Hello,

We build handling cells for small machining and electronics shops, and we need a small six-axis industrial arm for them. It stands on the floor or on a stand, loads machines and carries 3 kg, gripper included. Nominal reach is 630 mm from the waist axis to the wrist centre. We plan 400 arms a year. It is a middle-priced product: cost matters, but not at the expense of accuracy.

The arm works two shifts in a dry hall with ordinary dust. The waist must turn at least 140° each way. With the full load we want at least 200°/s on the three main axes and 280°/s on the three wrist axes, and a return to a taught point within ±0.05 mm. The forearm and wrist reach through machine doors, so they may be 170 mm wide at most. Two people should be able to lift the arm into place; aim for 25 kg.

It has to fit what we already have:
- four M10 floor screws on a 150 mm square;
- tools to ISO 9409-1-31.5-4-M5;
- a cabinet with 200 V servo amplifiers and 24 V, whose one cable ends in a size 16B rectangular plug;
- two 4 mm air lines and one signal line, available on the forearm.

Nothing may hang outside the arm between base and forearm, because fixtures catch it. The cables must be replaceable with the arm on its stand. If power fails, no joint may sink, and a trapped person must still be able to be freed. If the control fails, the three main axes must be stopped before the arm damages itself.

Our works is a small machinery builder. Arms are put together by hand at benches, and we cannot carry tooling that only pays back over tens of thousands of pieces.

Regards

## Design

**1. What 3 kg at full stretch asks of the joints**

I set the shoulder 50 mm ahead of the waist, the upper arm at 270 mm, and the wrist centre 300 mm ahead of the elbow and 70 mm above it. Reach is 50 + 270 + √(300² + 70²) = 628 mm. The tool flange lies 80 mm further out.

The worst case is the arm level and straight. The payload then asks 3 × 9.81 × 0.658 = 19 N m of the shoulder. The links add about 40 N m (estimate). Motor torque below is rated power at 3,000 rpm, times the ratio, times 0.7. J4 is reckoned separately, because its sealed gear takes 0.3 N m to turn. J1's gear is sealed too, and its drag still comes off the figure below.

| Axis | Gravity, N m | Joint rated / peak | Motor gives | Motor |
|---|---|---|---|---|
| J1 waist | 0 | 63 / 137 | 96 | 400 W |
| J2 shoulder | 59 | 67 / 157 | 90 | 400 W |
| J3 elbow | 25 | 31 / 55 | 45 | 200 W |
| J4 roll | 3 | 17 / 43 | 17 | 150 W |
| J5 bend | 3 | 7.8 / 23 | 18 | 100 W |
| J6 turn | 0, centred tool | 5.4 / 16 | 9 | 50 W |

J2 has the least in hand. J1 uses a size 25 unit because of tilt: J2 can load its bearing with about 230 N m, and the bearing takes 258 N m.

**2. No backlash at the end of a 628 mm lever**

A planetary gear with 3 arcminutes of play would let the wrist move 628 × tan 0.05° = 0.55 mm, eleven times the allowance. All six joints therefore use strain wave reducers, each with its own crossed roller bearing.

**3. Motors placed so that the arm stays narrow**

- **J5.** A motor straight behind its gear would reach at least 60 + 100 = 160 mm from the mid-plane. With the fork's other side at 51 mm, that is 211 mm, and the limit is 170. The motor lies across the forearm instead and drives by a 1:1 belt. The covers end at ±76 mm.
- **J3.** A direct motor would stand more than 182 mm out. It sits in a bridge inside the upper arm, 150 mm from the elbow, also with a 1:1 belt. The arm covers end at ±106 mm.
- **J2.** Here a direct drive fits. The motor lies across the turret head and reaches through the hollow support on the far side.
- **J6.** The motor lies along the wrist and drives directly.

**4. An upper arm with two sides**

A single cheek on the J2 gear would be cheaper. But 10.8 kg hangs at the elbow, about 65 mm to one side of that cheek, and twists an open tray with 106 N × 0.065 m = 7 N m. It also leaves the harness no protected way past the motor. I add a support cheek, joined through the bridge, with ball bearings on hollow stubs at J2 and J3. J5 has the same support in the fork.

The gear alone must locate each link, or gear and bearing would fight. The inner rings therefore slide on their stubs, with a wave washer in a 1.5 mm gap. The stubs have 0.6 mm of play in their castings until they have centred themselves.

**5. One harness through the joints**

Motors on the J1 and J4 axes would block the only straight way for cables. Both axes use hollow gears, with the motor alongside on a 24:32 and a 20:30 belt. Acetal sleeves of 25 and 15.5 mm bore keep the leads off the spinning shafts. At J2 the leads pass under the motor in a fixed guide; at J3 and J5 they pass through the stubs.

Twist is severe: 165° over 325 mm at J1, 160° over 245 mm at J4 and 120° over 150 mm at J5, which is 800° a metre. Jacketed cable is not made for that, so the cores lie loose and greased in braided sleeves. The harness is a wear part, and so are the J6 motor's own leads, which cross J5.

**6. Power loss and runaway**

Every servo has a spring-applied brake. A guarded button and an axis selector on the connector box free one brake at a time, from a 24 V supply that the stop button leaves on. That supply comes from the cabinet and would die with the mains. Each arm therefore needs a battery unit, which is not in the model yet: a 24 V DC UPS module with a 1.2 Ah battery, to be wired into the release line in or beside the cabinet. It feeds that line alone, so the brakes still fall in.

J1 and J3 run against unhardened Ø12 posts with polyurethane bushes, 2° past the software limits. In a crash at full speed the post should bend instead of the casting. J2 has a TPU saddle under the bridge, and J5 meets rubber pads 5° past its limit. J4 and J6 have software limits only.

**7. Making, at 400 a year**

- **Nine housings and links:** A356 sand castings, milled. Die-casting tools would not pay back, and milling from solid would waste most of the block. Walls are mostly 5 to 6 mm.
- **Six covers:** ABS, from five simple two-plate moulds. One forearm cover serves both sides.
- **Adapters, bearing housings and gear covers:** turned 6061-T6, because pilots and seal seats must run true to each other.
- **Stubs:** turned C45. **Input shafts, output disc and tool flange:** 42CrMo4.
- **Plates and motor plates:** laser-cut 5052 aluminium or mild steel. Slots in the motor plates give each belt 2 mm of take-up either way.
- **Bumper and cable guide:** moulded TPU and acetal.
- **Bought:** servos, reducers, belts, pulleys, bearings, seals, plugs, clips, air fittings and (to be added) the battery unit.

Covers close on foam strip or NBR gaskets, except at the wrist cover's flat seam, which still needs one. Lip seals and O-rings hold the grease in the open gears.

**8. Assembly and service**

1. Press the stop post into the base. Fit the J1 gear, belt and motor.
2. Bolt on the swing plate, sleeve, cable bracket and turret.
3. Fit the J2 drive, cable guide and support bearing, then the upper arm.
4. Fit the J3 gear, elbow and support cheek. Let the stubs centre, then tighten them.
5. Fit the J3 motor and belt, the J4 gear, the forearm and the wrist with its J5 gear and stub.
6. Fit the J6 drive, output disc, tool flange and nose ring.
7. Draw in the harness, threading it through the J4 belt in the elbow. Clip or tie it on both sides of each joint that it crosses and connect the earth wires.
8. Fit the J4 and J5 motors, tension their belts and plug in all six motors. Then fit the connector box, plates and covers.

The harness comes out through the connector box opening, the turret's hatch and the covers. It must be drawn back before the J1 or J4 belt can be changed, because it runs through both. The J1 motor comes out from below, so changing it means unbolting the arm. A bent J1 post means lifting off the turret and the swing plate.

**9. Check against the brief**

- **3 kg payload:** not shown yet, as the masses are partly estimated. With the load's centre at the tool face J2 uses 59 of 67 N m. With it 100 mm further out, J2 uses 62, J3 28 of 31 and J5 6 of 7.8 N m. That leaves under a tenth on J2 and J3, so the links must be weighed, and a working cycle's mean torque and the gears' life over two shifts worked out, before release.
- **630 mm nominal reach:** met as a rounded figure; the exact reach is 628 mm.
- **Waist ±140°:** met, ±165°.
- **Speed:** to be tested with the full load. The motors' speeds allow 250°/s on J1 to J3, 320°/s on J4 and J5 and 420°/s on J6. J6's motor then turns at 5,670 of its 6,000 rpm, and drag takes more than half of J4's motor power, so its heating, and J1's, must be worked out for the same working cycle.
- **±0.05 mm:** to be tested.
- **Forearm within 170 mm:** met, 152 mm.
- **25 kg:** missed, at about 28 kg (estimate). The second cheek and the support bearings are part of the price. It is still a lift for two. Can you accept 28 kg? Saving the last 3 kg would mean thinner castings and a less stiff arm.
- **Floor screws, tool face, cabinet plug, air and signal lines:** met, with four Ø11 holes on a 150 mm square, four M5 on a 31.5 mm circle, size 16B, two 4 mm outlets and an 8-pole socket. The motors suit 200 V and the brakes 24 V; please confirm that your plug has 72 poles and your amplifiers read our encoders.
- **Nothing outside the arm:** met, as all leads run inside castings and covers.
- **Cables replaced on the stand:** to be tested. The clip and plug in the base are reached only through the box opening. The motor leads across J5 belong to the J6 motor, which has to come out with them.
- **No sinking:** a brake on every axis; to be tested. J2's must hold 59 / 101 = 0.6 N m at the motor. J3, J4 and J5 are held through their belts, so a broken belt would let them sink. Before any arm is delivered, these three belts must be proved at several times their brakes' torque and given a change interval from a life test.
- **Release of a trapped person:** possible after an emergency stop, but not in a full power cut until the battery unit is added and wired in. A freed joint can sink, so a second person must hold the arm. One brake takes 0.3 A and the unit itself about 0.1 A (estimate), so even half of its 1.2 Ah lasts 0.6 / 0.4 = 1.5 hours. The unit's time limit is switched off and its battery is changed every three years. The release supply must be connected ahead of the cabinet's main switch, so that the battery stays charged when the cabinet is off. Otherwise the unit's own 0.1 A would use up that half in 0.6 / 0.1 = 6 hours, less than the night between two-shift days. The release must be tried with the mains off before an arm goes to work.
- **Runaway of the main axes:** stops provided; their loads on the castings must be worked out, then tested in a crash. J4 has no solid stop, so a control fault there could wring the harness. It needs one between elbow and forearm.
- **Dust:** to be tested, once the wrist cover's flat seam has its gasket.
- **Cost:** not costed. The tooling is patterns and seven simple moulds; quotes must show whether it pays back at 400 arms a year.

Two more things need watching. Harness life is unproven at this twist; a test at J5's ±120° must set its change interval. The heavy places of the castings may hold small voids, so the first ones should be sectioned.

design.py (build123d, millimetres) builds the pieces and their assembly, and ends with product, the parts list, where each made piece names the folder of its shop programs. Its other words: bodies: what moves as one, the first standing still; joins: how the copies of a body hold; cables: drawn only; order: each copy with the way it comes from, and how far; show: about six seconds of the product at work; stands: false if it is held, hung or bolted down; mounted: what a wall, door or bench holds; carries: the load of its use; yearly: how many are made in a year; spec: the ratings, loads, sizes and flows of such a product; turn: leaves its place by turning; tools: tool points with their payload. Part 1 of 5:

FILE: design.py
"""Six-axis industrial arm: 3 kg payload, 630 mm reach, six braked AC servos on strain wave gears."""

import math
from functools import cache
from typing import NamedTuple

from build123d import *


# ---------------------------------------------------------------- axes and pose
SHOULDER_X, SHOULDER_Z = 50, 320
ARM_LENGTH = 270
ELBOW_OFFSET = 70
FOREARM_LENGTH = 300
FLANGE_X = 80
ARM_LEAN, FOREARM_RISE, WRIST_RISE = 31, 37, 56  # degrees back from upright, and up from level
J1_RANGE, J2_RANGE, J3_RANGE = (-165, 165), (-95, 125), (-90, 70)  # from the upright arm and level forearm
# The bridge meets the turret's back at -101, so J2's 220 degrees lie 15 forward of even
J4_RANGE, J5_RANGE, J6_RANGE = (-160, 160), (-120, 120), (-400, 400)
OVERRUN = 2  # degrees from a software limit to the buffers of J1 to J3; J5 meets its pads after 5, J4 and J6 have no stop

DRAFT = 1
SHUT_OFF = 3  # the lean of a moulding's edge where its mould's halves shut on each other
LEAD_IN = 0.5
PLAY = 0.04  # off the diameter of every pilot
GRIP = 0.02  # off the diameter of a hole that holds a pin
BOND = 0.03  # on the diameter of a support bearing's seat, for the retaining compound that holds it warm or cold
INPUT_GRIP = 0.008  # of the small bearings on the input shafts, which have C3 clearance for it: ground k5 on the shaft, M7 in the housing
FLOAT = 1.5  # between a support bearing and its stub's shoulder: the gear alone locates the link, and a wave washer keeps the bearing on its seat's floor
STUB_PLAY = 0.6  # off the diameter of a stub's neck: its bearing centres it, and then its screws are tightened
X, Y, Z = Vector(1, 0, 0), Vector(0, 1, 0), Vector(0, 0, 1)
AIR_THREAD = 9.728  # G1/8
PITCH = {3: 0.5, 4: 0.7, 5: 0.8, 6: 1, 8: 1.25, 10: 1.5, 12: 1, AIR_THREAD: 0.907}  # M12 is fine
CLEAR = {3: 3.4, 4: 4.5, 5: 5.5, 6: 6.6, 10: 11}


# ---------------------------------------------------------------- bought drives
class Gear(NamedTuple):
    """Hat-type strain wave unit along z, the flexspline's brim on z = 0."""

    size: int
    ratio: int
    outer_d: float
    outer_pcd: float
    outer_length: float
    inner_d: float
    inner_pcd: float
    length: float
    cup_d: float
    screw: int
    screws: int
    shaft_d: float
    grams: int
    hollow: float = 0  # bore of a hollow input shaft
    lid: float = 0  # thickness of a closed output end
    shaft_end: float = 0  # where a motor's shaft bottoms in the wave generator
    hub: float = 0  # the ground hub of such a wave generator, on which the lip seal runs
    outputs: int = 12  # tapped holes in the output face
    series: str = "standard"


class Servo(NamedTuple):
    """AC servo along z, its flange on z = 0 and its body below."""

    watts: int
    frame: float
    pilot_d: float
    pcd: float
    shaft_d: float
    shaft_length: float
    key: float
    stator: float
    brake: float
    encoder: float
    grams: int


class Pulley(NamedTuple):
    """Hobbed HTD 5M pulley along z, its one flange on z = 0."""

    teeth: int
    bore: float
    key: float = 0
    belt: float = 9  # width
    length: float = 13


class Bearing(NamedTuple):
    name: str
    bore: float
    outer_d: float
    width: float
    grams: int


class Sleeve(NamedTuple):
    """Lines a hollow gear for the harness; along z, the seat of its flange on z = 0."""

    outside: float
    bore: float
    length: float
    pilot: float
    flange_d: float
    pcd: float
    nose: float = 0  # length of a half shell that the harness is tied to


def belt_centres(length, small, large):
    free, step = length - BELT_PITCH * (small.teeth + large.teeth) / 2, BELT_PITCH * (large.teeth - small.teeth) / math.pi
    return round((free + math.sqrt(free**2 - 2 * step**2)) / 4, 2)


GEAR_1 = Gear(25, 80, 110, 102, 22, 88, 77, 34, 63, 4, 12, 38, 2100, hollow=29, lid=3)  # its bearing takes 258 N m of tilt, and J2 makes 230 at most
GEAR_2 = Gear(25, 100, 110, 102, 22, 88, 77, 34, 63, 4, 12, 14, 1310, shaft_end=19, hub=25)
GEAR_3 = Gear(17, 100, 80, 74, 17, 62, 54, 27, 43, 3, 12, 8, 520, series="high-torque")
GEAR_4 = Gear(17, 50, 80, 74, 17, 62, 54, 27, 43, 3, 8, 25, 850, hollow=19, lid=3, outputs=8, series="high-torque")  # sealed, and so takes 0.3 N m to turn
GEAR_5 = Gear(14, 80, 70, 64, 16.5, 50, 44, 23.5, 35, 3, 12, 8, 410, outputs=8)
GEAR_6 = Gear(14, 80, 70, 64, 15.5, 49, 43, 17.5, 35, 3, 12, 8, 330, shaft_end=12, hub=15, outputs=8, series="short")
BRIM, DIAPHRAGM, SPIGOT = 2.5, 0.4, 1.3  # a flexspline is centred and clamped by its thick rim alone, and its diaphragm stands free
HOLLOW_TAIL = 26  # a hollow input shaft stands out this far behind the brim
RUN = 0.03  # between the rings of a bought unit
HUB_TAIL = 7  # and the hub of a direct drive this far
SERVO_400 = Servo(400, 60, 50, 70, 14, 30, 5, 57, 30, 25, 1500)
SERVO_200 = Servo(200, 60, 50, 70, 14, 30, 5, 45, 30, 25, 1100)
SERVO_150 = Servo(150, 40, 30, 46, 8, 25, 3, 64, 30, 18, 760)
SERVO_100 = Servo(100, 40, 30, 46, 8, 25, 3, 52, 30, 18, 650)
SERVO_50 = Servo(50, 40, 30, 46, 8, 25, 3, 40, 30, 18, 530)
SERVO_FLANGE, SERVO_PILOT = 6, 2.5
EXIT_HEIGHT, EXIT_WIDTH = 10, 12  # the caps on a servo's brake and encoder, from which its two flying leads leave sideways
POWER_LEAD, BIG_POWER_LEAD, ENCODER_LEAD, USER_LEAD, AIR_TUBE, EARTH_WIRE = 3.5, 4.5, 3, 4, 4, 2.2
BELT_PITCH, BELT_BACK = 5, 1.5
PULLEY_FLANGE, FLAT = 1.5, 0.4
GROOVE_R, GROOVE_DEPTH, GROOVE_FLARE, GROOVE_TIP = 1.6, 2.2, 6, 0.48  # HTD 5M, ISO 13050: floor radius, depth, degrees a flank, tip radius
J1_MOTOR_PULLEY, J1_GEAR_PULLEY = Pulley(24, 14, 5), Pulley(32, GEAR_1.shaft_d)
J3_MOTOR_PULLEY, INPUT_PULLEY = Pulley(20, 14, 5), Pulley(20, GEAR_3.shaft_d)
J4_MOTOR_PULLEY, J4_GEAR_PULLEY = Pulley(20, 8, 3), Pulley(30, GEAR_4.shaft_d)
J5_MOTOR_PULLEY, J5_GEAR_PULLEY = Pulley(20, 8, 3, 6, 9.5), Pulley(20, GEAR_5.shaft_d, 0, 6, 9.5)
STAGES = {1: (235, J1_MOTOR_PULLEY, J1_GEAR_PULLEY), 3: (400, J3_MOTOR_PULLEY, INPUT_PULLEY), 4: (215, J4_MOTOR_PULLEY, J4_GEAR_PULLEY), 5: (310, J5_MOTOR_PULLEY, J5_GEAR_PULLEY)}  # belt and pulleys
J1_CENTRES, J3_CENTRES, J4_CENTRES, J5_CENTRES = (belt_centres(*stage) for stage in STAGES.values())
PULLEY_AT = {1: 17, 3: 17, 4: 12, 5: 15.5}  # from a motor's flange to its pulley
PLATE, TENSION = 4.76, 2  # motor plates, and how far they can slide to tighten a belt
BEARING_2, BEARING_3, BEARING_5 = Bearing("6819", 95, 120, 13, 300), Bearing("6810", 50, 65, 7, 52), Bearing("6808", 40, 52, 7, 33)
INPUT_BEARING, TAIL_BEARING = Bearing("6900", 10, 22, 6, 9), Bearing("697", 7, 17, 5, 5)  # one on each side of the wave generators of J3 and J5
OUTPUT_COVER, TAIL_BOSS_D = 3.5, 24  # the covers on the output faces of J3 and J5, and their bosses round the tail bearings
TAIL_SPRING, TAIL_RELIEF, TAIL_BOSS = 0.5, 6.5, 11.5  # the tail bearing's wave washer; from the gear's face to the end of the relief for the end screw, and to the back of the boss
BUNDLE, ARM_BUNDLE, ELBOW_BUNDLE, SLIM_BUNDLE, FORK_BUNDLE = 17, 15, 14, 12, 8  # the harness at J1, along the upper arm, in the elbow, at J4 and at J5
CLIP_REACH, CLIP_WALL = 16, 2  # from the middle of the harness to a clip's screw; a clip's band with its rubber lining
PIN_D, PIN_LENGTH = 5, 10
DIAMOND_D, DIAMOND_LAND = 4.98, 1.5  # the head of a diamond pin, and the two lands that it bears on
ZERO_PIN = 3  # at each axis's zero two reamed holes line up: for a pin on J1, J2, J3 and J5, for a gauge with two pins on J4 and J6
STOP_D, J1_STOP_LENGTH, J3_STOP_LENGTH = 12, 50, 35  # unhardened posts, which bend and are renewed after a crash at full speed
BUFFER_D, BUFFER_LENGTH = 22, 15  # the polyurethane bush on each post
SEAL_WIDTH, FOAM, SEAM_GAP = 6, 2, 1.3  # foam strip under the covers, and the gap that it is squeezed into


# ---------------------------------------------------------------- shapes that many pieces use
def band(circles, inset=0):
    """The face inside a band drawn anticlockwise round circles (x, y, r); a negative r is a hollow corner."""
    rings = [(Vector(x, y), r - inset) for x, y, r in circles]
    pairs = list(zip(rings, rings[1:] + rings[:1]))
    ways = [math.atan2((b - a).Y, (b - a).X) - math.acos((ra - rb) / (b - a).length) for (a, ra), (b, rb) in pairs]
    edges = []
    for k, ((a, ra), (b, rb)) in enumerate(pairs):
        start, end = ways[k - 1], ways[k]
        sweep = (end - start) % math.tau if ra > 0 else -((start - end) % math.tau)
        first, middle, last = (Vector(math.cos(t), math.sin(t)) for t in (start, start + sweep / 2, end))
        edges += [Edge.make_three_point_arc(a + first * ra, a + middle * ra, a + last * ra), Edge.make_line(a + last * ra, b + last * rb)]
    return Face(Wire(edges))


def corners(x0, x1, y0, y1, r):
    return [(x0 + r, y0 + r, r), (x1 - r, y0 + r, r), (x1 - r, y1 - r, r), (x0 + r, y1 - r, r)]


def side(y):
    """The plane at y, with x to the right and z up."""
    return Plane.XZ.offset(-y)


def prism(face, y0, y1, taper=DRAFT):
    """An outline in x and z, drawn from y0 to y1 with draft."""
    placed = side(y0) * face
    if not taper:
        return Solid.extrude(placed, Y * (y1 - y0))
    return Solid.extrude_taper(placed if placed.normal_at().Y * (y1 - y0) > 0 else -placed, Y * (y1 - y0), taper)


def both_sides(half):
    return half.fuse(half.mirror(Plane.XZ))


def block(x0, x1, y0, y1, z0, z1):
    return Solid.make_box(x1 - x0, y1 - y0, z1 - z0, Plane((x0, y0, z0)))


def rod(d, a, b, taper=0):
    """A cylinder from a to b, or with taper a boss that is d across at b."""
    a, b = Vector(a), Vector(b)
    plane, length = Plane(a, z_dir=b - a), (b - a).length
    return Solid.make_cone(d / 2 + length * math.tan(math.radians(taper)), d / 2, length, plane) if taper else Solid.make_cylinder(d / 2, length, plane)


def spun(profile, at=(0, 0, 0), way=Z):
    """An outline of (radius, height) turned about an axis."""
    face = Face(Wire.make_polygon([(r, 0, z) for r, z in profile]))
    return Plane(Vector(at), z_dir=way) * Solid.revolve(face, 360, Axis.Z)


def edges_at(shape, axis, value):
    return shape.edges().filter_by(lambda e: all(abs(e.position_at(t).dot(axis) - value) < 0.01 for t in (0, 0.5, 1)))


def blended(a, b, radius):
    """Two bodies joined with a fillet where they meet."""
    joined = a.fuse(b)
    seam = [e for e in joined.edges() if all(a.shell().distance_to(p) < 0.01 and b.shell().distance_to(p) < 0.01 for p in (e.position_at(0.3), e.position_at(0.7)))]
    return joined.fillet(radius, seam)


def frame(origin, z, x):
    return Plane(Vector(origin), x_dir=x, z_dir=z).location


def polar(radius, degrees, z=0):
    return Vector(radius * math.cos(math.radians(degrees)), radius * math.sin(math.radians(degrees)), z)


def circle_of(pcd, count, z=0, place=Location()):
    """Points on a bolt circle, the first half a step from x."""
    return [(place * Pos(polar(pcd / 2, (k + 0.5) * 360 / count, z))).position for k in range(count)]


def shifted(points, by):
    return [Vector(p) + by for p in points]


class Holes(NamedTuple):
    """Like holes from the points `at` along `way`. kind: drill, tap, ream, sink (countersunk), spot (flat floor at `at`) or bore."""

    kind: str
    at: list
    way: Vector
    d: float
    depth: float
    through: bool = True

    @property
    def pilot(self):
        return round(self.d - PITCH[self.d], 1) if self.kind == "tap" else round(self.d - 0.2, 1) if self.kind == "ream" else self.d

    @property
    def drilled(self):
        """Depth of the drill's full diameter."""
        return self.depth + (0.5 if self.through else 2 * PITCH[self.d] if self.kind == "tap" else 1 if self.kind == "ream" else 0)

    def solids(self):
        r, core = self.d / 2, self.pilot / 2
        if self.kind == "spot":
            profile = [(r, -self.depth), (r, 0)]
        elif self.kind == "bore":
            profile = [(r + LEAD_IN, 0), (r, LEAD_IN), (r, self.depth)]
        elif self.kind == "sink":
            head = 1.12 * math.floor(self.d)  # ISO 10642
            profile = [(head, 0), (r, head - r), (r, self.drilled)]
        elif self.through:
            profile = [(r, -0.5), (r, self.drilled)]
        else:
            step = [(r, self.depth), (core, self.depth)] if core < r else []
            profile = [(r, -0.5), *step, (core, self.drilled)]
        point = 0 if self.through else 0.6 * core
        return [spun([(0, profile[0][1]), *profile, (0, profile[-1][1] + point)], p, self.way) for p in self.at]


def cut(features):
    """Takes a table of holes out of the part that is being built."""
    for kinds in (("bore", "spot"), ("drill", "tap", "ream", "sink")):
        tools = [solid for holes in features.values() if holes.kind in kinds for solid in holes.solids()]
        if tools:
            add(tools, mode=Mode.SUBTRACT)


# ---------------------------------------------------------------- base
BASE_D, BASE_WALL, BASE_TOP = 182, 6, 165
FOOT, FOOT_CORNER, FOOT_HEIGHT, FLOOR_BOLTS = 184, 18, 12, 150
NECK_X, BOX_X, BOX_HALF, BOX_BOTTOM, BOX_TOP = -127, -195, 54, 4, 144
BOX_MIDDLE = (BOX_BOTTOM + BOX_TOP) / 2
ZERO_LUG_ANGLE, ZERO_LUG = -21, 12
DECK, DECK_HOLE, J1_Z = 8, 88, 162
BOTTOM_D, BOTTOM_Z, BOTTOM_SHEET = 174, 4.5, 1.52
J1_GEAR = Pos(0, 0, J1_Z)
J1_MOTOR = frame((J1_CENTRES, 0, J1_Z - HOLLOW_TAIL - PULLEY_AT[1]), Z, -X)
J1_SLOTS = [(x, y) for x in (-8, 18) for y in (-42, 42)]
J1_BOSSES = [(J1_MOTOR * Pos(x, y, PLATE)).position for x, y in J1_SLOTS]
J1_STOP_RADIUS, J1_STOP_ANGLE, J1_STOP_FREE = 70, 120, 9  # the post is free to bend over its first 9 below the deck
J1_STOP = polar(J1_STOP_RADIUS, J1_STOP_ANGLE, BASE_TOP)
J1_ZERO = polar(99.5, 78, BASE_TOP)
BOLT_SPOTS = [Vector(x * FLOOR_BOLTS / 2, y * FLOOR_BOLTS / 2, FOOT_HEIGHT - 2) for x in (-1, 1) for y in (-1, 1)]
BOX_SPOTS = [Vector(NECK_X, y * (BOX_HALF - 6), BOX_MIDDLE + z * 63.5) for y in (-1, 1) for z in (-1, 1)]
BOTTOM_SPOTS = [Vector(x, y, BOTTOM_Z) for x in (-40, 40) for y in (-69, 69)]
EARTH_SPOT, EARTH_STUD = Vector(-82, -BOX_HALF, 25), Vector(NECK_X + 7, 0, BOX_TOP - 13)
BASE_CLAMP, BASE_SPACER = Vector(-72, -CLIP_REACH, BASE_TOP - DECK + 1.5), 65
J1_CONNECTOR = polar(50, 210, J1_Z - 8.5)  # the seat of its spacer
BASE_HOLES = {
    "bottom recess": Holes("bore", [(0, 0, 0)], Z, BOTTOM_D + 1, BOTTOM_Z),
    "bottom plate": Holes("tap", BOTTOM_SPOTS, Z, 4, 9.5),
    "floor bolts": Holes("drill", [(p.X, p.Y, 0) for p in BOLT_SPOTS], Z, CLEAR[10], FOOT_HEIGHT + 1),
    "floor dowels": Holes("ream", [(58, y, 0) for y in (-82, 82)], Z, 6, 6, False),
    "motor bosses": Holes("spot", J1_BOSSES, Z, 16, 3),
    "clamp seat": Holes("spot", [BASE_CLAMP], Z, 16, 8),
    "clamp spacer": Holes("tap", [(BASE_CLAMP.X, BASE_CLAMP.Y, BASE_TOP)], -Z, 3, BASE_TOP - BASE_CLAMP.Z),
    "connector seat": Holes("spot", [J1_CONNECTOR], Z, 10, 3),
    "connector spacer": Holes("tap", [(J1_CONNECTOR.X, J1_CONNECTOR.Y, J1_Z)], -Z, 3, J1_Z - J1_CONNECTOR.Z),
    "bolt seats": Holes("spot", BOLT_SPOTS, -Z, 21, 5),
    "gear seat": Holes("bore", [(0, 0, BASE_TOP)], -Z, GEAR_1.outer_d, BASE_TOP - J1_Z),
    "gear screws": Holes("tap", circle_of(GEAR_1.outer_pcd, GEAR_1.screws, 0, J1_GEAR), -Z, GEAR_1.screw, 10),
    "stop relief": Holes("spot", [J1_STOP - Z * J1_STOP_FREE], -Z, STOP_D + 4, J1_STOP_FREE),
    "stop post": Holes("ream", [J1_STOP], -Z, STOP_D - GRIP, J1_STOP_LENGTH - BUFFER_LENGTH, False),
    "zero pin": Holes("ream", [J1_ZERO], -Z, ZERO_PIN, ZERO_LUG),
    "motor reliefs": Holes("drill", [(p.X, p.Y, BASE_TOP) for p in J1_BOSSES], -Z, CLEAR[5], BASE_TOP - J1_BOSSES[0].Z - 15, False),
    "motor screws": Holes("tap", shifted(J1_BOSSES, Z * 15), -Z, 5, 15),
    "box screws": Holes("tap", BOX_SPOTS, X, 4, 10, False),
    "earth seat": Holes("spot", [EARTH_STUD], X, 11, 3),
    "earth stud": Holes("tap", [EARTH_STUD], X, 4, 10),
    "earth": Holes("tap", [EARTH_SPOT], Y, 4, BASE_WALL + 2),
}


def base_body(stock=0):
    """Foot, column and the neck for the connector box; the mould parts on y = 0."""
    r, c = BASE_D / 2, FOOT / 2 - FOOT_CORNER
    crown = c * math.tan(math.radians(DRAFT))
    plan = band([(x, y, FOOT_CORNER) for x, y in ((-c, -c), (c, -c), (c + crown, 0), (c, c), (-c, c), (-c - crown, 0))])
    with BuildPart() as body:
        add(both_sides(prism(band(corners(-FOOT, FOOT, -20, FOOT_HEIGHT + crown, 5)), 0, -FOOT)))
        with BuildSketch(Plane.XZ) as column:
            Polygon((0, 0), (r + 4, 0), (r + 4, FOOT_HEIGHT - 0.5), (r, FOOT_HEIGHT + 2), (r, BASE_TOP + stock), (0, BASE_TOP + stock), align=None)
            fillet(column.vertices().filter_by(lambda v: abs(v.Y - FOOT_HEIGHT - 2) < 0.01), 4)
        revolve(axis=Axis.Z)
        add(Solid.extrude(Pos(0, 0, -stock) * plan, Z * 200), mode=Mode.INTERSECT)
        neck = prism(band(corners(NECK_X - 20, -50, BOX_BOTTOM - 0.5, BOX_TOP + 0.5, 5)), 0, -BOX_HALF)
        neck = neck.fillet(4, edges_at(neck, Y, -BOX_HALF))
        add(both_sides(neck) & block(NECK_X - stock, 0, -FOOT, FOOT, 0, BASE_TOP))
        add(Rot(0, 0, ZERO_LUG_ANGLE) * block(r - 2, r + 4, -ZERO_LUG / 2, ZERO_LUG / 2, BASE_TOP - ZERO_LUG, BASE_TOP + stock))
        lug = prism(band(corners(J1_ZERO.X - ZERO_LUG / 2, J1_ZERO.X + ZERO_LUG / 2, BASE_TOP - ZERO_LUG, BASE_TOP + ZERO_LUG, 3)), r - 10, J1_ZERO.Y + 6)
        add(lug & block(-FOOT, FOOT, -FOOT, FOOT, 0, BASE_TOP + stock))  # for the zero pin
    return body.part


def base_room(stock=0):
    """The hollow under the deck, which is thicker beneath the gear, less the bosses for motor and stop post and the lugs of the bottom plate."""
    r, deck = BASE_D / 2 - BASE_WALL, BASE_TOP - DECK
    with BuildPart() as room:
        add(spun([(0, -10), (r, -10), (r, deck - 3), (r - 3, deck), (65, deck), (60, J1_Z - 10), (DECK_HOLE / 2, J1_Z - 10), (DECK_HOLE / 2, BASE_TOP + 10), (0, BASE_TOP + 10)]))
        with BuildSketch(Plane.YZ.offset(NECK_X - 10)):
            with Locations((0, BOX_MIDDLE)):
                RectangleRounded(2 * (BOX_HALF - BASE_WALL), BOX_TOP - BOX_BOTTOM - 2 * BASE_WALL, 18)
        extrude(amount=85)
        add([rod(12, (p.X, p.Y, deck + 1), p - Z * stock, DRAFT) for p in J1_BOSSES], mode=Mode.SUBTRACT)
        boss = band([(J1_STOP.X, J1_STOP.Y, STOP_D + 1), (1.2 * J1_STOP.X, 1.2 * J1_STOP.Y, STOP_D + 3)])
        add(Solid.extrude(Pos(0, 0, BASE_TOP) * boss, Z * (BUFFER_LENGTH - J1_STOP_LENGTH - 9)), mode=Mode.SUBTRACT)
        add([Solid.extrude(Pos(0, 0, 2) * band([(p.X, p.Y, 6), (1.15 * p.X, 1.15 * p.Y, 9)]), Z * 12) for p in BOTTOM_SPOTS], mode=Mode.SUBTRACT)
        add(Solid.extrude(Plane.YZ.offset(EARTH_STUD.X - 1.5) * band([(0, EARTH_STUD.Z, 5), (0, BOX_TOP, 8)]), X * 11), mode=Mode.SUBTRACT)
    return room.part


def make_base():
    with BuildPart() as base:
        add(base_body())
        add(base_room(), mode=Mode.SUBTRACT)
        cut(BASE_HOLES)
    return base.part


# ---------------------------------------------------------------- connector box and its plates
BOX_WALL, BOX_FLANGE, BOX_COVE = 5, 5, 12
SHEET = 3.04
LID_X, LID_WIDTH, LID_HEIGHT = -163, 62, 110
LID_SPOTS = [(x, y) for x in (-26, 26) for y in (-50, 50)]
LID_WINDOW, GASKET, GASKET_GAP = (LID_WIDTH - 12, LID_HEIGHT - 18), 1, 0.8
NEAR_SEAT, FAR_SEAT = frame((LID_X, -BOX_HALF, BOX_MIDDLE), -Y, X), frame((LID_X, BOX_HALF, BOX_MIDDLE), Y, -X)
NEAR_LID, FAR_LID = NEAR_SEAT * Pos(0, 0, GASKET_GAP), FAR_SEAT * Pos(0, 0, GASKET_GAP)
AIR_SPOTS, SOCKET_SPOT, SOCKET_SCREWS, SOCKET_D = [(-9, 17), (15, 17)], (-2, -29), 24, 22
NAME_PLATE, NAME_SHEET = Pos(-160, 0, BOX_TOP), 0.91
NAME_SPOTS = [(x, y) for x in (-21, 21) for y in (-34, 34)]
REAR_SEAT = frame((BOX_X, 0, BOX_MIDDLE), -X, Z)
REAR_PLATE, REAR_SIZE, REAR_SCREWS = REAR_SEAT * Pos(0, 0, GASKET_GAP), (136, 82), [(x, y) for x in (-62, 62) for y in (-35, 35)]
REAR_WINDOW, REAR_BOSS = (116, 50), 12
PLUG_RISE = 2
PLUG = REAR_PLATE * Pos(PLUG_RISE, 0, SHEET)
PLUG_SPOTS, PLUG_WINDOW = [(x, y) for x in (-51.5, 51.5) for y in (-16, 16)], (82, 35)  # Han 16B panel cut-out
BOARD_SIZE, BOARD_THICK, BOARD_LIFT, BOARD_Y = (40, 68), 1.6, 6, -10
BOARD_SPOTS = [(x, y) for x in (-16, 16) for y in (-30, 30)]
BRAKE_SOCKET, BACKUP_SOCKET, BUTTON_SOCKET, SELECTOR_SOCKET, CELL_X = (14, 10), (14, -12), (6.6, 29), (6.5, 8.75), -8.6  # on the board
BUTTON_SPOT, SELECTOR_SPOT, BUTTON_D, BUTTON_DEPTH = (-12, 35), (12, 35), 12, 16


def on(place, spots, z=0):
    return [(place * Pos(x, y, z)).position for x, y in spots]


BOX_HOLES = {
    "screw seats": Holes("spot", shifted(BOX_SPOTS, -X * BOX_FLANGE), X, 8, 3),
    "base screws": Holes("drill", BOX_SPOTS, -X, CLEAR[4], BOX_FLANGE),
    "near plate": Holes("tap", on(NEAR_SEAT, LID_SPOTS), Y, 3, 7, False),
    "far plate": Holes("tap", on(FAR_SEAT, LID_SPOTS), -Y, 3, 7, False),
    "name plate": Holes("tap", on(NAME_PLATE, NAME_SPOTS), -Z, 3, BOX_WALL),
    "plug plate": Holes("tap", on(REAR_SEAT, REAR_SCREWS), X, 4, 7, False),
}


def box_body(stock=0):
    """A block with a cove along each corner for the screws; the mould parts on its open end, and its bottom stays as cast."""
    with BuildPart() as body:
        add(Solid.extrude_taper(frame((NECK_X + stock, 0, 0), -X, Y) * band(corners(-BOX_HALF - 3, BOX_HALF + 3, -BOX_TOP - 3, -BOX_BOTTOM, 5)), X * (BOX_X - NECK_X - 2 * stock), DRAFT))
        coves = [frame((NECK_X - BOX_FLANGE - 1, p.Y * 9 / 8, p.Z + math.copysign(6.5, p.Z - BOX_MIDDLE)), -X, Y) * centred(2 * BOX_COVE - 1, 2 * BOX_COVE - 1, 5) for p in BOX_SPOTS]
        add([Solid.extrude_taper(cove, X * (BOX_X - NECK_X), -DRAFT) for cove in coves], mode=Mode.SUBTRACT)
        if not stock:
            add(block(BOX_X, NECK_X, -BOX_HALF, BOX_HALF, 0, BOX_TOP), mode=Mode.INTERSECT)
    return body.part


def box_room():
    """The hollow, with a window behind each plate, less the bosses for the plug plate's screws."""
    half, high = BOX_HALF - BOX_WALL, (BOX_TOP - BOX_BOTTOM) / 2 - BOX_WALL
    with BuildPart() as room:
        with BuildSketch(Plane.YZ.offset(NECK_X + 10)) as section:
            with Locations((0, BOX_MIDDLE)):
                Rectangle(2 * half, 2 * high)
                with GridLocations(2 * half, 2 * high, 2, 2):
                    Rectangle(2 * BOX_COVE, 2 * BOX_COVE + 8, mode=Mode.SUBTRACT)
            fillet(section.vertices(), 4)
        extrude(amount=BOX_X + BOX_WALL + 1 - NECK_X - 10)
        with BuildSketch(Plane(NEAR_SEAT).offset(10)):
            RectangleRounded(*LID_WINDOW, 6)
        extrude(amount=-2 * BOX_HALF - 20)
        with BuildSketch(Plane(REAR_SEAT).offset(10)):
            RectangleRounded(*REAR_WINDOW, 6)
        extrude(amount=-20)
        add([rod(10, p, p + X * REAR_BOSS, DRAFT) for p in on(REAR_SEAT, REAR_SCREWS)], mode=Mode.SUBTRACT)
    return room.part


def make_connector_box():
    with BuildPart() as box:
        add(box_body())
        add(box_room(), mode=Mode.SUBTRACT)
        cut(BOX_HOLES)
    return box.part


def flat_holes(kind, spots, d, thickness):
    return Holes(kind, [(x, y, thickness) for x, y in spots], -Z, d, thickness)


SOCKET_SPOTS = [(SOCKET_SPOT[0] + x * SOCKET_SCREWS / 2, SOCKET_SPOT[1] + y * SOCKET_SCREWS / 2) for x in (-1, 1) for y in (-1, 1)]
SIDE_PLATE_HOLES = {
    "box screws": flat_holes("sink", LID_SPOTS, CLEAR[3], SHEET),
    "socket screws": flat_holes("tap", SOCKET_SPOTS, 3, SHEET),
}
BATTERY_LID_HOLES = {
    "box screws": flat_holes("sink", LID_SPOTS, CLEAR[3], SHEET),
    "board pillars": flat_holes("tap", [(x, y + BOARD_Y) for x, y in BOARD_SPOTS], 3, SHEET),
}
PLUG_PLATE_HOLES = {"bulkhead screws": flat_holes("tap", [(x + PLUG_RISE, y) for x, y in PLUG_SPOTS], 4, SHEET)}


def plate(outline, thickness, cut_outs=(), holes=None):
    """A laser-cut plate with round cut-outs (x, y, d) and drilled holes."""
    with BuildPart() as piece:
        with BuildSketch():
            add(outline)
            for x, y, d in cut_outs:
                with Locations((x, y)):
                    Circle(d / 2, mode=Mode.SUBTRACT)
        extrude(amount=thickness)
        cut(holes or {})
    return piece.part


def centred(width, height, r):
    return band(corners(-width / 2, width / 2, -height / 2, height / 2, r))


def make_side_plate(holes=SIDE_PLATE_HOLES):
    return plate(centred(LID_WIDTH, LID_HEIGHT, 3), SHEET, [(*SOCKET_SPOT, SOCKET_D + 0.5), *((x, y, 10) for x, y in AIR_SPOTS)], holes)


def make_battery_lid(holes=BATTERY_LID_HOLES):
    return plate(centred(LID_WIDTH, LID_HEIGHT, 3), SHEET, [(x, y, BUTTON_D + 0.3) for x, y in (BUTTON_SPOT, SELECTOR_SPOT)], holes)


def make_plug_plate(holes=PLUG_PLATE_HOLES):
    """Comes off with the Han plug, and the harness with it."""
    return plate(centred(*REAR_SIZE, 4) - Pos(PLUG_RISE, 0) * centred(*PLUG_WINDOW, 1), SHEET, [(x, y, CLEAR[4]) for x, y in REAR_SCREWS], holes)


def make_plug_gasket():
    return plate(centred(*REAR_SIZE, 4) - centred(*REAR_WINDOW, 6), GASKET, [(x, y, CLEAR[4]) for x, y in REAR_SCREWS])


def make_plate_gasket():
    return plate(centred(LID_WIDTH, LID_HEIGHT, 3) - centred(*LID_WINDOW, 6), GASKET, [(x, y, CLEAR[3]) for x, y in LID_SPOTS])


def make_name_plate():
    return plate(centred(52, 78, 3), NAME_SHEET, [(x, y, CLEAR[3]) for x, y in NAME_SPOTS])


def make_bottom_plate():
    return plate(Face(Wire.make_circle(BOTTOM_D / 2)), BOTTOM_SHEET, [(p.X, p.Y, CLEAR[4]) for p in BOTTOM_SPOTS])


def make_battery_board():
    return plate(centred(*BOARD_SIZE, 2), BOARD_THICK, [(x, y, 3.2) for x, y in BOARD_SPOTS + [(CELL_X, -8.475), (CELL_X, 8.475)]])  # with the cell holder's pegs


# ---------------------------------------------------------------- swing plate and turret
SKIRT_D, SKIRT_BOTTOM, SKIRT_SEAM, SKIRT_TOP = 214, 167, 177, 199
SKIRT_PILOT, SKIRT_PCD = 186, 199
HUB_Z = J1_Z + GEAR_1.length
HUB_TOP = HUB_Z + 8
SLEEVE_HEAD = 3
J1_SLEEVE, J4_SLEEVE = Sleeve(28, 25, 70, 28.5, 46, 38), Sleeve(18, 15.5, 63, 18.9, 38, 30, 5.5)
HEAD_R, HEAD_HALF, HEAD_EDGE, TURRET_WALL = 68, 54, 2.5, 6
SHOULDER = Vector(SHOULDER_X, 0, SHOULDER_Z)
J2_GEAR = frame(SHOULDER - Y * (HEAD_HALF - 2), -Y, X)
J2_ADAPTER, J2_BOSS = 8, 11  # thick under the gear's screws and under the motor
J2_MOTOR = J2_GEAR * Pos(0, 0, -J2_BOSS) * Rot(0, 0, 180)
J2_ZERO = 61.5  # under the shoulder
GUIDE = frame(SHOULDER, Y, X)
GUIDE_SEAT, GUIDE_FLANGE, GUIDE_D, GUIDE_PCD = HEAD_HALF - BEARING_2.width - 4, 3, 114, 103
GUIDE_BORE, GUIDE_WALL, GUIDE_END = 84, 1.5, 70
GUIDE_FILLET, GATE_FLAT = 1, 1  # in its inside corners; the flat that keeps the gate's vestige off the turret
CHANNEL_ROOF, CHANNEL_WIDTH, CHANNEL_ENDS = SERVO_400.frame / 2 + 1, 33, (24, 50)
GREASE_BOSS = Vector(80, -HEAD_HALF - 1.5, 246)
FRONT_SPOTS, FRONT_SEAT = [polar(SKIRT_PCD / 2, a, SKIRT_SEAM) for a in (-14, 14)], 198
REAR_SPOTS = [Vector(-p.X, p.Y, p.Z) for p in FRONT_SPOTS]
SKIRT_SPOTS = [polar(SKIRT_PCD / 2, a, SKIRT_SEAM) for a in (-90, 90)]  # where a driver passes the foot
SKIRT_DOWEL = polar(SKIRT_PCD / 2, -64, SKIRT_SEAM)
INDEX_PLATE, INDEX_SPOTS = frame((0, -105, 188), -Y, X), [(-12.5, 0), (12.5, 0)]
TURRET_SIDE = [(-113, 184, 4), (116, 184, 4), (113, 192, 4), (88, 222, -5), (SHOULDER_X, SHOULDER_Z, HEAD_R), (-33, 289, -20), (-112, 219, 4)]
TURRET_ROOM_SIDE = [(-113, 184, 4), (107, 184, 4), (87, 222, -11), (SHOULDER_X, SHOULDER_Z, HEAD_R - TURRET_WALL - 2), (-34, 289, -29), (-108, 210.5, 4)]
# Sections of the flare: height, rear, front, half width, fullness behind and in front.
FLARE = [(197, 111, 112, 112, 2, 2), (203, 103, 110, 96, 2, 2.3), (210, 97, 108, 80, 2.1, 2.6), (221, 91, 106, 66, 2.2, 3), (235, 88, 106, 57, 2.4, 4), (251, 86, 106, 53, 2.7, 6), (275, 84, 106, 51, 3, 6), (305, 82, 106, 50, 3, 6)]
FLARE_ROOM = [(191, 104, 106, 108, 2, 2), (197, 98, 104, 94, 2, 2.3), (205, 91, 102, 76, 2.1, 2.6), (217, 85, 100, 61, 2.2, 3.2), (233, 82, 100, 51, 2.4, 4.5), (250, 80, 100, 47, 2.7, 6), (275, 78, 100, 45, 3, 6), (305, 76, 100, 44, 3, 6)]

# The hatch lies flush in the turret's back, with x up the slope. Through it the harness is drawn in, clipped, plugged and earthed
BACK_TOP, BACK_FOOT = (Vector(*circle) for circle in TURRET_SIDE[-2:])
BACK_RUN = BACK_TOP - BACK_FOOT
BACK_SLOPE = math.degrees(math.atan2(BACK_RUN.Y, BACK_RUN.X) - math.asin(-BACK_RUN.Z / math.hypot(BACK_RUN.X, BACK_RUN.Y)))
HATCH_RECESS, HATCH_PAD, HATCH_RIM, HATCH_GAP = 4.5, 7, 10, 0.5
HATCH = Pos(BACK_TOP.X, 0, BACK_TOP.Y) * Rot(0, -BACK_SLOPE, 0) * Pos(-33, 0, BACK_TOP.Z - HATCH_RECESS)
HATCH_OUTLINE = [(4, -9, 35), (25, -38, 6), (25, 38, 6), (4, 9, 35)]
HATCH_WINDOW = [(x, y, r - HATCH_RIM) if r > HATCH_RIM else (x - HATCH_RIM, y - math.copysign(HATCH_RIM, y), r) for x, y, r in HATCH_OUTLINE]
HATCH_SPOTS = [(x, s * y) for x, y in ((25.5, 38.5), (-17, 30)) for s in (-1, 1)]
HATCH_TAPS = Holes("tap", on(HATCH, HATCH_SPOTS), -Plane(HATCH).z_dir, 3, HATCH_PAD)
HATCH_HOLES = {"screws": flat_holes("sink", HATCH_SPOTS, CLEAR[3], SHEET)}

TRACK_WIDTH, TRACK_DEPTH = BUFFER_D + 3, 14  # the stop post's track under the swing plate
TRACK_ENDS = [J1_STOP_ANGLE - limit - math.copysign(OVERRUN - math.degrees((TRACK_WIDTH - BUFFER_D) / 2 / J1_STOP_RADIUS), limit) for limit in J1_RANGE[::-1]]
SWING_ROOF = SKIRT_BOTTOM + TRACK_DEPTH + 8
SWING_HUB = [(89.5, SKIRT_SEAM + 2), (89, SWING_ROOF - 3), (86, SWING_ROOF), (67, SWING_ROOF), (65, SWING_ROOF + 2), (64.5, HUB_TOP - 5)]
SWING_CAVE = [(55, HUB_Z - 3), (58, HUB_Z - 6), (59, SKIRT_BOTTOM)]
SWING_BORE, SWING_TOP = J1_SLEEVE.pilot / 2 + 0.05, 59.5
SWING_PROFILE = [
    (SWING_BORE, HUB_Z), (GEAR_1.inner_d / 2, HUB_Z), (GEAR_1.inner_d / 2, HUB_Z - 2.5), (GEAR_1.inner_d / 2 + LEAD_IN, HUB_Z - 3), *SWING_CAVE,
    (SKIRT_D / 2 - 1.5, SKIRT_BOTTOM), (SKIRT_D / 2 - 0.5, SKIRT_BOTTOM + 1), (SKIRT_D / 2 - 0.5, SKIRT_SEAM - 0.5), (SKIRT_D / 2 - 1, SKIRT_SEAM),
    ((SKIRT_PILOT - PLAY) / 2, SKIRT_SEAM), ((SKIRT_PILOT - PLAY) / 2, SKIRT_SEAM + 1.5), (SKIRT_PILOT / 2 - LEAD_IN, SKIRT_SEAM + 2),
    *SWING_HUB, (SWING_TOP, HUB_TOP), (SWING_BORE + LEAD_IN, HUB_TOP), (SWING_BORE, HUB_TOP - LEAD_IN),
]  # fmt: skip
# A bracket holds the harness on the J1 axis, with the clip's screw facing the hatch
TURRET_SPACER, BRACKET_SHEET, BRACKET_HALF, BRACKET_END = 15, 2.28, 6, 57
TURRET_CLAMP = Vector(BUNDLE / 2 + CLIP_WALL + TURRET_SPACER, -CLIP_REACH, 249)
BRACKET_SPOTS = [Vector(x, 0, HUB_TOP) for x in (37, 52)]
BRACKET_OUTLINE = [(-4, 150, 2), (4, 150, 2), (3, TURRET_CLAMP.Z + 3, 3), (TURRET_CLAMP.Y, TURRET_CLAMP.Z, BRACKET_HALF), (-2 * BRACKET_HALF, 230, -BRACKET_HALF)]  # in y and z
BRACKET_TAP = Holes("tap", [TURRET_CLAMP], X, 3, BRACKET_SHEET)
J2_CONNECTOR, TURRET_EARTH = Vector(-46, -5, HUB_TOP), Vector(-46, -29, HUB_TOP)  # under the hatch
SWING_HOLES = {
    "gear screws": Holes("drill", circle_of(GEAR_1.inner_pcd, GEAR_1.outputs, HUB_TOP), -Z, CLEAR[GEAR_1.screw], HUB_TOP - HUB_Z),
    "sleeve screws": Holes("tap", circle_of(J1_SLEEVE.pcd, 3, HUB_TOP), -Z, 3, HUB_TOP - HUB_Z),
    "bracket and spacer": Holes("tap", [*BRACKET_SPOTS, J2_CONNECTOR], -Z, 3, HUB_TOP - SWING_CAVE[0][1]),
    "earth stud": Holes("tap", [TURRET_EARTH], -Z, 4, HUB_TOP - SWING_CAVE[0][1]),
    "top screws": Holes("tap", FRONT_SPOTS + REAR_SPOTS, -Z, 5, SKIRT_SEAM - SKIRT_BOTTOM),
    "turret screws": Holes("drill", SKIRT_SPOTS, -Z, CLEAR[5], SKIRT_SEAM - SKIRT_BOTTOM),
    "dowel": Holes("ream", [SKIRT_DOWEL], -Z, PIN_D - GRIP, PIN_LENGTH / 2, False),
    "screw heads": Holes("spot", shifted(SKIRT_SPOTS, -Z * 5), Z, 9.5, 6),
    "zero pin": Holes("ream", [(J1_ZERO.X, J1_ZERO.Y, SKIRT_BOTTOM)], Z, ZERO_PIN, 5, False),
}
TURRET_HOLES = {
    "pilot": Holes("bore", [(0, 0, SKIRT_SEAM)], Z, SKIRT_PILOT, 3),
    "skirt screws": Holes("tap", SKIRT_SPOTS, Z, 5, 12.5, False),
    "top screws": Holes("drill", FRONT_SPOTS + REAR_SPOTS, Z, CLEAR[5], FRONT_SEAT - SKIRT_SEAM),
    "rear seats": Holes("spot", shifted(REAR_SPOTS, Z * (FRONT_SEAT - SKIRT_SEAM)), -Z, 10, 20),
    "dowel": Holes("ream", [SKIRT_DOWEL], Z, PIN_D, 6, False),
    "dowel knock-out": Holes("drill", [SKIRT_DOWEL], Z, 3, SKIRT_TOP - SKIRT_SEAM + 6),
    "gear seat": Holes("bore", [SHOULDER - Y * HEAD_HALF], Y, GEAR_2.outer_d, J2_ADAPTER + 2),
    "gear screws": Holes("tap", circle_of(GEAR_2.outer_pcd, GEAR_2.screws, -J2_ADAPTER, J2_GEAR), Y, 4, 11),
    "index plate": Holes("tap", on(INDEX_PLATE, INDEX_SPOTS), Y, 4, 7, False),
    "bearing seat": Holes("bore", [SHOULDER + Y * HEAD_HALF], -Y, BEARING_2.outer_d + BOND, BEARING_2.width),
    "guide seat": Holes("bore", [SHOULDER + Y * (HEAD_HALF - BEARING_2.width)], -Y, GUIDE_D, HEAD_HALF - BEARING_2.width - GUIDE_SEAT),
    "guide screws": Holes("tap", circle_of(GUIDE_PCD, 3, GUIDE_SEAT, GUIDE), -Y, 3, 6),
    "zero pin": Holes("ream", [SHOULDER - Vector(0, HEAD_HALF, J2_ZERO)], Y, ZERO_PIN, 6, False),
}
INDEX_HOLES = {"screws": flat_holes("sink", INDEX_SPOTS, CLEAR[4], PLATE)}
GUIDE_HOLES = {"screws": Holes("sink", circle_of(GUIDE_PCD, 3, GUIDE_SEAT + GUIDE_FLANGE), -Z, CLEAR[3], GUIDE_FLANGE)}


def turned(profile, holes=None):
    """A piece turned about z from its half section, then drilled."""
    with BuildPart() as piece:
        with BuildSketch(Plane.XZ):
            Polygon(*profile, align=None)
        revolve(axis=Axis.Z)
        cut(holes or {})
    return piece.part


def stop_track():
    """Nearly a ring; the lug between its ends meets the post's buffer."""
    first, last = TRACK_ENDS
    with BuildPart() as track:
        with BuildSketch(Plane.XY.offset(SKIRT_BOTTOM)):
            SlotArc(Edge.make_three_point_arc(*(polar(J1_STOP_RADIUS, a) for a in (first, (first + last) / 2, last))), TRACK_WIDTH)
        extrude(amount=TRACK_DEPTH)
    return track.part


def make_swing_plate():
    with BuildPart() as swing_plate:
        add(turned(SWING_PROFILE, SWING_HOLES))
        add(stop_track(), mode=Mode.SUBTRACT)
    return swing_plate.part


def flare(rows):
    sections = []
    for z, rear, front, half, n_rear, n_front in rows:
        points = []
        for way in (polar(1, k * 7.5) for k in range(48)):
            reach, n = (front, n_front) if way.X > 0 else (rear, n_rear)
            r = (abs(way.X) ** n + abs(way.Y) ** n) ** (-1 / n)
            points.append(Vector(reach * r * way.X, half * r * way.Y, z))
        sections.append(Wire([Edge.make_spline(points, periodic=True, parameters=list(range(49)))]))
    return Solid.make_loft(sections)


def turret_body(stock=0):
    """The skirt flares up into a flat-sided head that leans forward; the mould parts on y = 0."""
    slab, column = prism(band(TURRET_SIDE), 0, -HEAD_HALF), rod(SKIRT_D, Z * (SKIRT_TOP - 1), Z * 310)
    head = (column & block(0, 130, -60, 60, 0, 240)).fuse(block(0, 130, -60, 60, 240, 400), prism(band(corners(-22, 10, 275, 400, 10)), -60, 60, 0))
    with BuildPart() as body:
        add(flare(FLARE) & column)
        add(both_sides(prism(band(TURRET_SIDE), 0, -115)), mode=Mode.INTERSECT)
        add(both_sides(slab.fillet(HEAD_EDGE, edges_at(slab, Y, -HEAD_HALF))) & head)
        add(rod(SKIRT_D, Z * (SKIRT_SEAM - stock), Z * (SKIRT_TOP - 1)))
        add(rod(10, GREASE_BOSS + Y * 3.5, GREASE_BOSS, 20))
        zero_mark = band([(HEAD_R - 3, -7, 1), (HEAD_R + 1.5, 0, 1), (HEAD_R - 3, 7, 1)])
        add(Pos(SHOULDER) * Rot(0, -45, 0) * prism(zero_mark, -HEAD_HALF, 7 - HEAD_HALF, 0))
        if stock:
            add([rod(2 * HEAD_R - 8, SHOULDER + Y * s * (HEAD_HALF - 1), SHOULDER + Y * s * (HEAD_HALF + stock), DRAFT) for s in (-1, 1)])
            add(rod(10, GREASE_BOSS + Y, GREASE_BOSS - Y * stock, DRAFT))
    return body.part


def turret_room():
    """The hollow of skirt and head, open below, at the hatch and through both faces of the head."""
    gear, bearing = GEAR_2.outer_d / 2 - 2, GUIDE_D / 2 - 2
    gear_floor, bearing_floor = J2_ADAPTER + 2 - HEAD_HALF, GUIDE_SEAT
    with BuildPart() as room:
        add(flare(FLARE_ROOM))
        add(rod(SKIRT_PILOT - 3, Z * 193, Z * 310), mode=Mode.INTERSECT)
        add(prism(band(TURRET_ROOM_SIDE), -115, 115, 0), mode=Mode.INTERSECT)
        add([rod(2 * (HEAD_R - 3), SHOULDER + Y * a, SHOULDER + Y * b) for a, b in ((-60, gear_floor + 11), (bearing_floor - 6, 60))], mode=Mode.SUBTRACT)
        add(rod(SKIRT_PILOT - 3, Z * (SKIRT_SEAM - 10), Z * 193))
        inner = HEAD_R - TURRET_WALL - 1
        add(spun([(0, -65), (gear, -65), (gear, gear_floor - 2), (45, gear_floor - 2), (45, gear_floor + 11), (inner - 4, gear_floor + 11), (inner, gear_floor + 15),
                  (inner, bearing_floor - 9), (inner - 3, bearing_floor - 6), (46, bearing_floor - 6), (46, bearing_floor + 2), (bearing, bearing_floor + 2), (bearing, 65), (0, 65)], SHOULDER, Y))  # fmt: skip
        add(HATCH * Solid.extrude(Pos(0, 0, -HATCH_PAD) * band(HATCH_OUTLINE, -2), Z * 2 * HATCH_PAD), mode=Mode.SUBTRACT)
        add(HATCH * Solid.extrude(Pos(0, 0, -HATCH_PAD - 5) * band(HATCH_WINDOW), Z * 25))
    return room.part

def screw_coves():
    return [Solid.extrude(Pos(0, 0, FRONT_SEAT) * band([(p.X, p.Y, 5), (p.X + 20, p.Y, 5)]), Z * 22) for p in FRONT_SPOTS]


def make_turret():
    with BuildPart() as turret:
        add(turret_body())
        add([turret_room(), *screw_coves()], mode=Mode.SUBTRACT)
        add(INDEX_PLATE * block(-30, 30, -15, 20, 0, 5), mode=Mode.SUBTRACT)
        add(HATCH * Solid.extrude(band(HATCH_OUTLINE, -HATCH_GAP), Z * 2 * HATCH_RECESS), mode=Mode.SUBTRACT)
        cut(TURRET_HOLES | {"hatch screws": HATCH_TAPS})
    return turret.part


def make_hatch(holes=HATCH_HOLES):
    return plate(band(HATCH_OUTLINE), SHEET, holes=holes)


def make_hatch_gasket():
    return plate(band(HATCH_OUTLINE) - band(HATCH_WINDOW), GASKET, [(x, y, CLEAR[3]) for x, y in HATCH_SPOTS])


def make_cable_bracket():
    """An angle bent at one thickness, whose foot lies between two of the J1 gear's screws."""
    x, t = TURRET_CLAMP.X, BRACKET_SHEET
    with BuildPart() as bracket:
        with BuildSketch(Plane.XZ):
            add(band(corners(x, 100, HUB_TOP, 300, 2 * t)))
            add(band(corners(x + t, 110, HUB_TOP + t, 310, t)), mode=Mode.SUBTRACT)
        extrude(amount=2 * CLIP_REACH, both=True)
        with BuildSketch(Plane.YZ):
            add(band(BRACKET_OUTLINE))
        extrude(amount=BRACKET_END, mode=Mode.INTERSECT)
        cut({"foot": Holes("drill", BRACKET_SPOTS, Z, CLEAR[3], t), "spacer": BRACKET_TAP})
    return bracket.part


def cable_guide_forms():
    """The liner with its flange and the channel's outside; then the rooms for motor and harness. Draft is half a degree."""
    r, face, (low, high) = GUIDE_BORE / 2, GUIDE_SEAT + GUIDE_FLANGE, CHANNEL_ENDS
    outer, rim = r + GUIDE_WALL + 0.3, GUIDE_D / 2 - 0.3

    def channel(wall, taper):
        half = CHANNEL_WIDTH / 2 + wall
        return Solid.extrude_taper(-(Pos(0, 0, high) * band(corners(-half, half, CHANNEL_ROOF + GUIDE_WALL - wall, GUIDE_D, 2 + wall))), Z * (low - high), taper)

    def rounded(room):
        """With the two corners where the channel meets the liner filleted."""
        return room.fillet(GUIDE_FILLET, room.edges().filter_by(lambda e: e.bounding_box().size.Z > 1 and e.center().Y > CHANNEL_ROOF + 3))

    walls, bore = channel(GUIDE_WALL + 0.3, 0.5), rod(GUIDE_BORE, Z * low, Z * high, 0.5)
    with BuildPart() as body:
        with BuildSketch(Plane.XZ) as liner:
            Polygon((0, GUIDE_SEAT), (rim, GUIDE_SEAT), (rim - 0.1, face), (outer, face), (outer - 0.3, GUIDE_END), (r + 0.2, GUIDE_END), (r, high), (0, high), align=None)
            fillet(liner.vertices().group_by(Axis.Y)[-1], 0.6)
            fillet(liner.vertices().sort_by_distance((outer, face))[0], GUIDE_FILLET)
        revolve(axis=Axis.Z)
        split(bisect_by=Plane((rim - GATE_FLAT, 0, GUIDE_SEAT), z_dir=X.rotate(Axis.Y, -2 * DRAFT)), keep=Keep.BOTTOM)
        add(walls & rod(2 * outer, Z * GUIDE_SEAT, Z * low, 0.5))
        cut(GUIDE_HOLES)
    return body.part, body.part & rounded(bore - walls).fuse(rounded(bore & channel(0, -0.5)))


def make_cable_guide():
    """Stands still inside the J2 stub. Its channel holds the harness off the motor, and out of the narrows at the motor's corners."""
    return moulding(cable_guide_forms())


def make_index_plate(holes=INDEX_HOLES):
    return plate(band([(x, y, 6.5) for x, y in INDEX_SPOTS]), PLATE, holes=holes)


# ---------------------------------------------------------------- upper arm: origin on J2, z toward J3, x forward
CHEEK = [(0, 0, 72), (528, 172, -480), (0, ARM_LENGTH, 55)]
CHEEK_Y, COVER_RIM, COVER_EDGE, COVER_FACE, COVER_BEVEL, COVER_WALL = 56, 57, 86, 106, 53.5, 3
CHEEK_INSET, CHEEK_WEB, CHEEK_RIM, CHEEK_BOSS, RIB = COVER_WALL + SEAM_GAP, 61, 74, 82, 4.5
RIM_SEAL_Y = 68
COVER_SPOTS = [(-54, 38), (50, 42), (-41, 241), (37, 242), (-36, 300)]
WELL_D, WELL_FLOOR = 7, 2.5
BRIDGE_Z, BRIDGE_HALF, BRIDGE_END, BRIDGE_WINDOW = ARM_LENGTH - J3_CENTRES, 38, 52, (36, 60)
TUNNEL, TUNNEL_END, TUNNEL_WALL = (66, 67, 9), BRIDGE_END - 10, 6  # the J3 motor's room in the bridge
LEAD_WAY, LEAD_WAY_TOP = 28, BRIDGE_Z + SERVO_200.frame / 2 + EXIT_HEIGHT + TENSION + 1.5  # in its roof and under a ridge, for the lead exits
BRIDGE_SPOTS = [Vector(x, BRIDGE_END, BRIDGE_Z + z) for x in (-26, 26) for z in (-26, 26)]
BRIDGE_DOWELS = [Vector(x, BRIDGE_END, BRIDGE_Z) for x in (-28, 28)]
BRIDGE_SEAT = 7.5  # the cheek's thickness under the bridge screws
ELBOW = Z * ARM_LENGTH
HAT_Y = HEAD_HALF - 2 + GEAR_2.length
J3_FACE = HEAD_HALF - 2 + OUTPUT_COVER
J3_GEAR = frame(ELBOW - Y * (J3_FACE + GEAR_3.length), Y, Z)
J3_SEAT, J3_RING, J3_PAD = J3_FACE + GEAR_3.length - GEAR_3.outer_length, 73, 70  # the seat leaves 3 d of thread for the gear's screws
J3_MOTOR = frame((0, -J3_PAD, BRIDGE_Z), -Y, Z)
J3_SLOTS = [(x, y) for x in (-43, 43) for y in (-25, 25)]
HAT_BORE, HAT_DEPTH, PLUG_THREAD = 112, 23.5, 12
J3_ZERO = 44  # over the elbow
# The J3 post stands under the elbow's barrel, whose boss meets it at one end of the travel and whose rib at the other
ZERO_BOSS, BOSS_D, J3_STOP_RADIUS = Vector(53, -HEAD_HALF, -4), 19, 63
BOSS_RADIUS, BOSS_ANGLE = math.hypot(ZERO_BOSS.X, ZERO_BOSS.Z), math.degrees(math.atan2(ZERO_BOSS.Z, ZERO_BOSS.X))
BOSS_SHORT = math.degrees(math.acos((J3_STOP_RADIUS**2 + BOSS_RADIUS**2 - ((BOSS_D + BUFFER_D) / 2 + 0.2) ** 2) / (2 * J3_STOP_RADIUS * BOSS_RADIUS)))
J3_STOP_ANGLE = BOSS_ANGLE - J3_RANGE[1] - OVERRUN - BOSS_SHORT
J3_STOP = ELBOW + (side(-CHEEK_Y).location * Pos(polar(J3_STOP_RADIUS, J3_STOP_ANGLE))).position
STOP_RIB = (side(-HEAD_HALF).location * Pos(polar(BOSS_RADIUS, J3_STOP_ANGLE - BOSS_SHORT + J3_RANGE[0] - OVERRUN))).position
# J2's bumper is a saddle under the root of the bridge. It meets the turret's front and back, and the bridge itself stops the arm behind it
BUMPER_FRONT, BUMPER_REAR, BUMPER_WIDTH, STRAP, STRAP_WIDTH = 5, 6.5, 25, 3, 13
BRIDGE_ROOT, BRIDGE_CORNER = 1.5, 15  # what the draft adds at the cheek
BUMPER_Y, BUMPER_Z = 7 - CHEEK_Y, BRIDGE_Z - 8  # its screws
BUMPER_X = BRIDGE_HALF + BRIDGE_ROOT - (BUMPER_Y + CHEEK_Y) * math.tan(math.radians(DRAFT))
STUB_Y = 64
CLAMP_SPOTS = [Vector(CLIP_REACH, CHEEK_RIM, z) for z in (76, 168, 205)]
J3_CONNECTOR, ARM_EARTH = Vector(-47, 67, 138), Vector(-36, 67, 186)  # on bosses of the cable side


class Stub(NamedTuple):
    """Hollow stub that slides in the inner ring of a support bearing, along z from its flange's seat."""

    bearing: Bearing
    bore: float
    hole_d: float  # in the casting that carries it
    reach: float  # from the seat to the bearing
    flange_d: float
    pcd: float
    screw: int
    screws: int


J2_STUB = Stub(BEARING_2, 89, 100, STUB_Y - HEAD_HALF, 118, 109, 4, 6)
J3_STUB = Stub(BEARING_3, 43, 54, STUB_Y - HEAD_HALF, 72, 63, 4, 6)
J2_SUPPORT, J3_SUPPORT = frame(Y * STUB_Y, -Y, Z), frame(ELBOW + Y * STUB_Y, -Y, Z)
ARM_HOLES = {
    "hat": Holes("bore", [-Y * CHEEK_Y], -Y, HAT_BORE, HAT_DEPTH),
    "J2 pilot": Holes("bore", [-Y * (HAT_Y - 3)], -Y, GEAR_2.inner_d, 3),
    "grease boss relief": Holes("spot", [(51, -CHEEK_Y - 1, 63)], -Y, 48, 2),  # along the boss's way from the cheek's edge to the solid stop
    "hat plug": Holes("tap", [-Y * (HAT_Y + 8)], Y, PLUG_THREAD, 7),  # the way to the J2 motor's end screw, and for grease
    "J2 screws": Holes("drill", circle_of(GEAR_2.inner_pcd, GEAR_2.outputs, 0, frame(-Y * (HAT_Y + 8), Y, Z)), Y, CLEAR[4], 8),
    "J3 seat": Holes("bore", [ELBOW - Y * J3_RING], Y, GEAR_3.outer_d, J3_RING - J3_SEAT),
    "J3 screws": Holes("tap", circle_of(GEAR_3.outer_pcd, GEAR_3.screws, GEAR_3.outer_length, J3_GEAR), Y, 3, J3_SEAT - CHEEK_Y),
    "motor bosses": Holes("spot", on(J3_MOTOR, J3_SLOTS), Y, 14, 4),
    "motor screws": Holes("tap", on(J3_MOTOR, J3_SLOTS), Y, 4, 8, False),
    "cover screws": Holes("tap", [(x, -CHEEK_BOSS, z) for x, z in COVER_SPOTS], Y, 3, 9, False),
    "cheek screws": Holes("tap", BRIDGE_SPOTS, -Y, 5, 10),
    "cheek dowels": Holes("ream", BRIDGE_DOWELS, -Y, PIN_D - GRIP, PIN_LENGTH / 2, False),
    "stop post": Holes("ream", [J3_STOP], -Y, STOP_D - GRIP, J3_STOP_LENGTH - BUFFER_LENGTH, False),
    "J2 zero pin": Holes("ream", [(0, -CHEEK_Y, -J2_ZERO)], -Y, ZERO_PIN, HAT_DEPTH),
    "J3 zero pin": Holes("ream", [(0, -CHEEK_Y, ARM_LENGTH + J3_ZERO)], -Y, ZERO_PIN, J3_RING - CHEEK_Y),
    "bumper front": Holes("tap", [(BUMPER_X, BUMPER_Y, BUMPER_Z)], -X, 4, 6.5),
    "bumper rear": Holes("tap", [(-BUMPER_X, BUMPER_Y, BUMPER_Z)], X, 4, 6.5),
}
